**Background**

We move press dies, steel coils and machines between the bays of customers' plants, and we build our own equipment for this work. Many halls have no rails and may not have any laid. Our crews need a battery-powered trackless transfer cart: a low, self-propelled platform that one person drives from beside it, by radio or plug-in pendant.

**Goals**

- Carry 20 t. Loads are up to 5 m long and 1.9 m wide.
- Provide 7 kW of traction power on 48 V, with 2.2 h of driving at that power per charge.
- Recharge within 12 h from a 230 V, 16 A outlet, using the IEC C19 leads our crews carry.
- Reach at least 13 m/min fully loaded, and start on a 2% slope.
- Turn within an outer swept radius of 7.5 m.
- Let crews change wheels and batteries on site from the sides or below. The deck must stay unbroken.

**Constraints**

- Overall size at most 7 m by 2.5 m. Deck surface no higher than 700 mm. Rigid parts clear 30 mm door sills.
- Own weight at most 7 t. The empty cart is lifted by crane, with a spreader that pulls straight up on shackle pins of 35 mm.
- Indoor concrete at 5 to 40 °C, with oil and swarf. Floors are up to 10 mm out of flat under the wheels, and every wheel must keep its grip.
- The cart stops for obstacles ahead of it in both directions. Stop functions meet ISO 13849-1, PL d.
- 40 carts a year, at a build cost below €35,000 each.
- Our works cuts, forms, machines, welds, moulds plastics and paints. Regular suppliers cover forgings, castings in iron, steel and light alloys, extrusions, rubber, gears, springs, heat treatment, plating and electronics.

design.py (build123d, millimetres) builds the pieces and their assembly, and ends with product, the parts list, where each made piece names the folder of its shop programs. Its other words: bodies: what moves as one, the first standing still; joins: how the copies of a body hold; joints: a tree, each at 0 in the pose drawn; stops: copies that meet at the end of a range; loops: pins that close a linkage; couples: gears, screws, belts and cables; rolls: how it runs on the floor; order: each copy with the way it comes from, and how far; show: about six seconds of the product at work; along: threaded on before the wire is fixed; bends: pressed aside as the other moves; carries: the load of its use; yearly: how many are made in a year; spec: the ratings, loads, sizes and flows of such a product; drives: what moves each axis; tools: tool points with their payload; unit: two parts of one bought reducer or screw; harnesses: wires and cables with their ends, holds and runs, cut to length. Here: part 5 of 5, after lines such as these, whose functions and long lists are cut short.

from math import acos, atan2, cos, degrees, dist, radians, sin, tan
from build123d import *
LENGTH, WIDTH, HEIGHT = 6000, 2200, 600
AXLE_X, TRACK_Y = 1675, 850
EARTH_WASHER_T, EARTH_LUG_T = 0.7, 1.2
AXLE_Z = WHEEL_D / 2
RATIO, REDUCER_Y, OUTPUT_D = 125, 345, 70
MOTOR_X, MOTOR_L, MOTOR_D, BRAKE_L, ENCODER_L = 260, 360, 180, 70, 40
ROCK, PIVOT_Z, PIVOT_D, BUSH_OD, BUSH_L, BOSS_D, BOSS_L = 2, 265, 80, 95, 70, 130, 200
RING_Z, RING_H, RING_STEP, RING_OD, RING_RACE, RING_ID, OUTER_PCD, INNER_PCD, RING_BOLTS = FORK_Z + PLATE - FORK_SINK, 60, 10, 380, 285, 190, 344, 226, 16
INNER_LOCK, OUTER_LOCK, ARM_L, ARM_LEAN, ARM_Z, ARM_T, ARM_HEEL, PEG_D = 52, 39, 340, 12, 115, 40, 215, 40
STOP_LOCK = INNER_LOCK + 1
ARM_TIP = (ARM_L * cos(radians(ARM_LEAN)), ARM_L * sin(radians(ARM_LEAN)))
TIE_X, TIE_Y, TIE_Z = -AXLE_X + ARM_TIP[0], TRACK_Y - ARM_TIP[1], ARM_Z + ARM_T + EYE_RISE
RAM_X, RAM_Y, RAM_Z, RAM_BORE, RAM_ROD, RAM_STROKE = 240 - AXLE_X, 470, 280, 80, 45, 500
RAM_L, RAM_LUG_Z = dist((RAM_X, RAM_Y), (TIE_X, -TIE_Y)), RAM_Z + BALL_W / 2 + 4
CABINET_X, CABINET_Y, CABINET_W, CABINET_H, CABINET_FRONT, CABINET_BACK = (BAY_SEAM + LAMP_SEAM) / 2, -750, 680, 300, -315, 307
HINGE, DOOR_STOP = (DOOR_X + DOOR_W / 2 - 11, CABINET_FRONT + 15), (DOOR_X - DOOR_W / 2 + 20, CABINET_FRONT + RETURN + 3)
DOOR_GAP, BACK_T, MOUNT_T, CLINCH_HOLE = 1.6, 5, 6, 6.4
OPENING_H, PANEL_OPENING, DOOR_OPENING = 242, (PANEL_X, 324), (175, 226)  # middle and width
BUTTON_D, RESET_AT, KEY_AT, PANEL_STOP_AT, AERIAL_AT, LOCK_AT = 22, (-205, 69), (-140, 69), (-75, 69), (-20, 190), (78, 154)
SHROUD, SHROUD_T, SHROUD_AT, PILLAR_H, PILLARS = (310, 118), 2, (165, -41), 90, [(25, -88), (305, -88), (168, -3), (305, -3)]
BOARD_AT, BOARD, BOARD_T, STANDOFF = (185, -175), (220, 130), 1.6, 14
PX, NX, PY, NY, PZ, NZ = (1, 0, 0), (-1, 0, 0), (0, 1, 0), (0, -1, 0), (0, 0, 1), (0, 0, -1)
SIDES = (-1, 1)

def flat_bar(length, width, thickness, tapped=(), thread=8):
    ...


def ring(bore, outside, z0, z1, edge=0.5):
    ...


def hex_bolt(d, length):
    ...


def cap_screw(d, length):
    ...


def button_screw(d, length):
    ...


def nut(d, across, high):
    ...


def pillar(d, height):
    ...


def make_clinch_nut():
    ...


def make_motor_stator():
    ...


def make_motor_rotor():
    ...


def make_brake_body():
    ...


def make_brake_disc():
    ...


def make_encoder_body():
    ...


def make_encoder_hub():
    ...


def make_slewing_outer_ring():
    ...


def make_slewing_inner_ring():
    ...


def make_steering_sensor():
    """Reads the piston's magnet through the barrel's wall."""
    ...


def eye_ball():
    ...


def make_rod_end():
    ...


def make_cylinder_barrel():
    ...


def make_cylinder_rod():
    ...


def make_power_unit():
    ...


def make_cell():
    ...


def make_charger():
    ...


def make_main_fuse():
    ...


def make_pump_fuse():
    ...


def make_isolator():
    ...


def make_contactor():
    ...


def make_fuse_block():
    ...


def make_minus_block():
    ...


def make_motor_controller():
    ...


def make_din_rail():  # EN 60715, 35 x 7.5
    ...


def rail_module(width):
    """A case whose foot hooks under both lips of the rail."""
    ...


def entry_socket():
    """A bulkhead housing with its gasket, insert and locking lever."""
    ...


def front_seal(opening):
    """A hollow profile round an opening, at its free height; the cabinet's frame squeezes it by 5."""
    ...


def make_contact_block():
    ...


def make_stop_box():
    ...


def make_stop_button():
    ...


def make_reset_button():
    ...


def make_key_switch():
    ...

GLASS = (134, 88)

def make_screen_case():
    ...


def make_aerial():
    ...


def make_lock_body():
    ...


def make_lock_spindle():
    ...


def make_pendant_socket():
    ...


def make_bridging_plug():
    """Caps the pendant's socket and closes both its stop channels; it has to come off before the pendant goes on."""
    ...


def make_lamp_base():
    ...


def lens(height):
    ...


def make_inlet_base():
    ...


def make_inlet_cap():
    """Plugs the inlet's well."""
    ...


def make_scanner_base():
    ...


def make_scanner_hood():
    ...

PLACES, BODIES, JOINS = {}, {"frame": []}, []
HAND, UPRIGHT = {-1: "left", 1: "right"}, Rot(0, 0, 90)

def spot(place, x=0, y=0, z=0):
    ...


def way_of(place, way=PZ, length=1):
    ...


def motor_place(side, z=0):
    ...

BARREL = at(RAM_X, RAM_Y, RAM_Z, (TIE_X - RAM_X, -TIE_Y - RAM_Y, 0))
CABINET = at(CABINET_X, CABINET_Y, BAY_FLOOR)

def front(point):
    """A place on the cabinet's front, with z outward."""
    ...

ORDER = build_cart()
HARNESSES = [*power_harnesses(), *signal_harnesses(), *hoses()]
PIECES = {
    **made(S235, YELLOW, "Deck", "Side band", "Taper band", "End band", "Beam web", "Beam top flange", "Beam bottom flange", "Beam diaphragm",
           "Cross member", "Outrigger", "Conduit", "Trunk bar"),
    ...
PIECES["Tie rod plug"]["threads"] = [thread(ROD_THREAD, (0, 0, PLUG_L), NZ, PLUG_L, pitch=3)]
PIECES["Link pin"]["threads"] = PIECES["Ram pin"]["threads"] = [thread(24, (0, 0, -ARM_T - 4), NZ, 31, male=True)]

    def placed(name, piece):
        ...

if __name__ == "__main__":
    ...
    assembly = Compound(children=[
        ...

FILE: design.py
        *placed("Motor stator", make_motor_stator()),  # Motor stator
        *placed("Motor rotor", make_motor_rotor()),  # Motor rotor
        *placed("Brake body", make_brake_body()),  # Brake body
        *placed("Brake disc", make_brake_disc()),  # Brake disc
        *placed("Encoder body", make_encoder_body()),  # Encoder body
        *placed("Encoder hub", make_encoder_hub()),  # Encoder hub
        *placed("Slewing outer ring", make_slewing_outer_ring()),  # Slewing outer ring
        *placed("Slewing inner ring", make_slewing_inner_ring()),  # Slewing inner ring
        *placed("Steering sensor", make_steering_sensor()),  # Steering sensor
        *placed("Rod end", make_rod_end()),  # Rod end
        *placed("Rod end ball", eye_ball()),  # Rod end ball
        *placed("Cylinder ball", eye_ball()),  # Cylinder ball
        *placed("Cylinder barrel", make_cylinder_barrel()),  # Cylinder barrel
        *placed("Cylinder rod", make_cylinder_rod()),  # Cylinder rod
        *placed("Power unit", make_power_unit()),  # Power unit
        *placed("Cell", make_cell()),  # Cell
        *placed("Charger", make_charger()),  # Charger
        *placed("Main fuse", make_main_fuse()),  # Main fuse
        *placed("Pump fuse", make_pump_fuse()),  # Pump fuse
        *placed("Isolator", make_isolator()),  # Isolator
        *placed("Contactor", make_contactor()),  # Contactor
        *placed("Fuse block", make_fuse_block()),  # Fuse block
        *placed("Minus block", make_minus_block()),  # Minus block
        *placed("Motor controller", make_motor_controller()),  # Motor controller
        *placed("DIN rail", make_din_rail()),  # DIN rail
        *placed("Converter", rail_module(60)),  # Converter
        *placed("Radio receiver", rail_module(70)),  # Radio receiver
        *placed("Logic controller", rail_module(130)),  # Logic controller
        *placed("Supply socket", entry_socket()),  # Supply socket
        *placed("Motor socket", entry_socket()),  # Motor socket
        *placed("Shelf socket", entry_socket()),  # Shelf socket
        *placed("Signal socket", entry_socket()),  # Signal socket
        *placed("Safety relay", rail_module(80)),  # Safety relay
        *placed("Shroud pillar", pillar(5, PILLAR_H)),  # Shroud pillar
        *placed("Panel seal", front_seal(PANEL_OPENING)),  # Panel seal
        *placed("Door seal", front_seal(DOOR_OPENING)),  # Door seal
        *placed("Contact block", make_contact_block()),  # Contact block
        *placed("Key block", make_contact_block()),  # Key block
        *placed("Stop box", make_stop_box()),  # Stop box
        *placed("Stop button", make_stop_button()),  # Stop button
        *placed("Reset button", make_reset_button()),  # Reset button
        *placed("Key switch", make_key_switch()),  # Key switch
        *placed("Screen case", make_screen_case()),  # Screen case
        *placed("Screen glass", flat_bar(*GLASS, 2)),  # Screen glass
        *placed("Aerial", make_aerial()),  # Aerial
        *placed("Lock body", make_lock_body()),  # Lock body
        *placed("Lock spindle", make_lock_spindle()),  # Lock spindle
        *placed("Pendant socket", make_pendant_socket()),  # Pendant socket
        *placed("Bridging plug", make_bridging_plug()),  # Bridging plug
        *placed("Lamp base", make_lamp_base()),  # Lamp base
        *placed("Lamp lens", lens(20)),  # Lamp lens
        *placed("Beacon base", make_lamp_base()),  # Beacon base
        *placed("Beacon lens", lens(28)),  # Beacon lens
        *placed("Inlet base", make_inlet_base()),  # Inlet base
        *placed("Inlet cap", make_inlet_cap()),  # Inlet cap
        *placed("Scanner base", make_scanner_base()),  # Scanner base
        *placed("Scanner hood", make_scanner_hood()),  # Scanner hood
        *placed("Bolt M20x45", hex_bolt(20, 45)),  # Bolt M20x45
        *placed("Bolt M16x50", hex_bolt(16, 50)),  # Bolt M16x50
        *placed("Bolt M16x40", hex_bolt(16, 40)),  # Bolt M16x40
        *placed("Jack screw", hex_bolt(12, 40)),  # Jack screw
        *placed("Bolt M12x30", hex_bolt(12, 30)),  # Bolt M12x30
        *placed("Bolt M8x25", hex_bolt(8, 25)),  # Bolt M8x25
        *placed("Bolt M8x20", hex_bolt(8, 20)),  # Bolt M8x20
        *placed("Bolt M8x16", hex_bolt(8, 16)),  # Bolt M8x16
        *placed("Lug bolt M8x16", hex_bolt(8, 16)),  # Lug bolt M8x16
        *placed("Earth screw", hex_bolt(6, 10)),  # Earth screw
        *placed("Earth lock washer", ring(6.4, 11, 0, EARTH_WASHER_T, 0.1)),  # Earth lock washer
        *placed("Screw M16x70", cap_screw(16, 70)),  # Screw M16x70
        *placed("Screw M8x80", cap_screw(8, 80)),  # Screw M8x80
        *placed("Screw M6x40", cap_screw(6, 40)),  # Screw M6x40
        *placed("Screw M5x10", cap_screw(5, 10)),  # Screw M5x10
        *placed("Screw M3x8", cap_screw(3, 8)),  # Screw M3x8
        *placed("Screw M8x16", button_screw(8, 16)),  # Screw M8x16
        *placed("Screw M8x12", button_screw(8, 12)),  # Screw M8x12
        *placed("Screw M6x12", button_screw(6, 12)),  # Screw M6x12
        *placed("Screw M5x8", button_screw(5, 8)),  # Screw M5x8
        *placed("Screw M5x6", button_screw(5, 6)),  # Screw M5x6
        *placed("Screw M3x6", button_screw(3, 6)),  # Screw M3x6
        *placed("Screw M4x10", button_screw(4, 10)),  # Screw M4x10
        *placed("Nut M6", nut(6, 10, 5.2)),  # Nut M6
        *placed("Nut M10", nut(10, 16, 8.4)),  # Nut M10
        *placed("Clinch nut", make_clinch_nut()),  # Clinch nut
        *placed("Standoff", ring(3, 4.2, 0, STANDOFF, 0.1)),  # Standoff
        *placed("Door washer", ring(6.4, 12, 0, DOOR_GAP, 0.1)),  # Door washer
    ])

PAYLOAD_KG = 20000


def hinge(name, on, moves, place, axis, **more):
    return {"name": name, "type": "hinge", "on": on, "moves": moves, "at": list(place), "axis": list(axis), **more}


def outer_swivel(inner):
    """The angle that the tie rod gives the outer wheel."""
    pin, king_pin = spot(Rot(0, 0, inner), *ARM_TIP)[:2], (0, 2 * TRACK_Y)
    span = dist(pin, king_pin)
    return ARM_LEAN - 90 + degrees(atan2(pin[0], king_pin[1] - pin[1]) + acos((ARM_L ** 2 + span ** 2 - (2 * TIE_Y) ** 2) / (2 * ARM_L * span)))


def stroke(left_swivel):
    """How far the cylinder runs out for this angle of the left wheel."""
    return round(dist(spot(Pos(-AXLE_X, -TRACK_Y) * Rot(0, 0, left_swivel), *ARM_TIP)[:2], (RAM_X, RAM_Y)) - RAM_L, 2)


STROKE_ENDS = [stroke(STOP_LOCK), stroke(-outer_swivel(STOP_LOCK))]

product = {
    "name": "20 t battery trackless transfer cart",
    "yearly": 40,
    "pieces": PIECES,
    "bodies": BODIES,
    "joins": JOINS,
    "joints": [
        *(hinge(f"{HAND[s]} drive wheel", "frame", f"{HAND[s]} drive wheel", (AXLE_X, s * TRACK_Y, AXLE_Z), PY) for s in SIDES),
        *(hinge(f"{HAND[s]} rotor", "frame", f"{HAND[s]} rotor", spot(motor_place(s, MOTOR_L / 2)), PX) for s in SIDES),
        hinge("rocking beam", "frame", "rocking beam", (-AXLE_X, 0, PIVOT_Z), PX, range=[-ROCK, ROCK], holds_by="load"),
        hinge("left swivel", "rocking beam", "left fork", (-AXLE_X, -TRACK_Y, RING_Z + RING_H / 2), PZ),
        hinge("right swivel", "rocking beam", "right fork", (-AXLE_X, TRACK_Y, RING_Z + RING_H / 2), PZ),
        *(hinge(f"{HAND[s]} steered wheel", f"{HAND[s]} fork", f"{HAND[s]} steered wheel", (-AXLE_X, s * TRACK_Y, AXLE_Z), PY) for s in SIDES),
        hinge("tie rod pin", "left fork", "tie rod", (TIE_X, -TIE_Y, TIE_Z), PZ),
        hinge("cylinder pin", "rocking beam", "barrel", spot(BARREL), PZ),
        {"name": "cylinder stroke", "type": "slide", "on": "barrel", "moves": "piston rod", "at": spot(BARREL, RAM_STROKE), "axis": way_of(BARREL, PX),
         "range": STROKE_ENDS},
        hinge("door", "frame", "door", spot(CABINET, *HINGE, CABINET_H / 2), PZ, range=[0, 103], after={"latch": 90}, holds_by="hand"),
        hinge("latch", "door", "latch", spot(front(LOCK_AT)), NY, range=[0, 90], holds_by=["Lock body-1", "Lock spindle-1"]),
    ],
    "loops": [{"between": ["tie rod", "right fork"], "at": [TIE_X, TIE_Y, TIE_Z], "axis": list(PZ)},
              {"between": ["piston rod", "left fork"], "at": [TIE_X, -TIE_Y, RAM_Z], "axis": list(PZ)}],
    "couples": [{"follows": f"{hand} rotor", "drive": f"{hand} drive wheel", "ratio": RATIO, "between": [f"Reducer input-{n}", f"Reducer output-{n}"], "unit": True}
                for n, hand in enumerate(HAND.values(), 1)],
    "bends": [[f"Side spring-{n}", f"Beam bottom flange-{n}"] for n in (1, 2)],
    # The controller slows the valve and ends the steering 1 degree short of the stops.
    "stops": [*({"joint": "rocking beam", "at": s * ROCK, "between": [f"Rocker stop-{2 * n}", f"Beam bottom flange-{n}"]} for n, s in enumerate(SIDES, 1)),
              *({"joint": "cylinder stroke", "at": end, "between": [f"Steering arm-{n}", f"Steering stop-{n}"]} for n, end in enumerate(STROKE_ENDS, 1)),
              {"joint": "door", "at": 0, "between": ["Cabinet door-1", "Door pin-2"]}],
    # Wheels: 22.3 N m x 125 x 0.85 at 12 rpm.
    # Steering: 16 MPa on the rod side and 11 MPa on the piston side give 55 kN each way, the pump's rated power 46 kN. Its lever on the inner wheel
    # is 337 straight ahead and 120 at full lock. The pilot check valve holds the angle and stands as a brake
    "drives": [*({"joint": f"{hand} drive wheel", "by": [f"Motor stator-{n}", f"Motor rotor-{n}"], "rated": 2370, "peak": 4000, "speed": 72, "brake": True}
                 for n, hand in enumerate(HAND.values(), 1)),
               {"joint": "cylinder stroke", "by": ["Cylinder barrel-1", "Cylinder rod-1"], "rated": 46000, "peak": 55000, "speed": 28, "brake": True}],
    "tools": [{"on": "Deck-1", "at": [0, 0, HEIGHT], "payload_kg": PAYLOAD_KG}],
    "carries": [{"on": ["Deck-1"], "newtons": PAYLOAD_KG * 9.81}],
    "rolls": {"along": list(NX), "wheels": [["left drive wheel", "Tyre-1"], ["right drive wheel", "Tyre-2"],
                                            ["left steered wheel", "Tyre-3"], ["right steered wheel", "Tyre-4"]]},
    "harnesses": HARNESSES,
    "order": ORDER,
    "show": [{"move": {"roll": 900}, "seconds": 3.6},
             {"move": {"cylinder stroke": stroke(INNER_LOCK)}, "seconds": 1.2},
             {"move": {"cylinder stroke": stroke(-OUTER_LOCK)}, "seconds": 1.8},
             {"move": {"cylinder stroke": 0}, "seconds": 0.8},
             {"move": {"roll": 0}, "seconds": 3.6}],
    "spec": {"size": [LENGTH, None, None], "grams": 5900000, "volts": 48, "watts": 7000, "run_hours": 2.2},
}
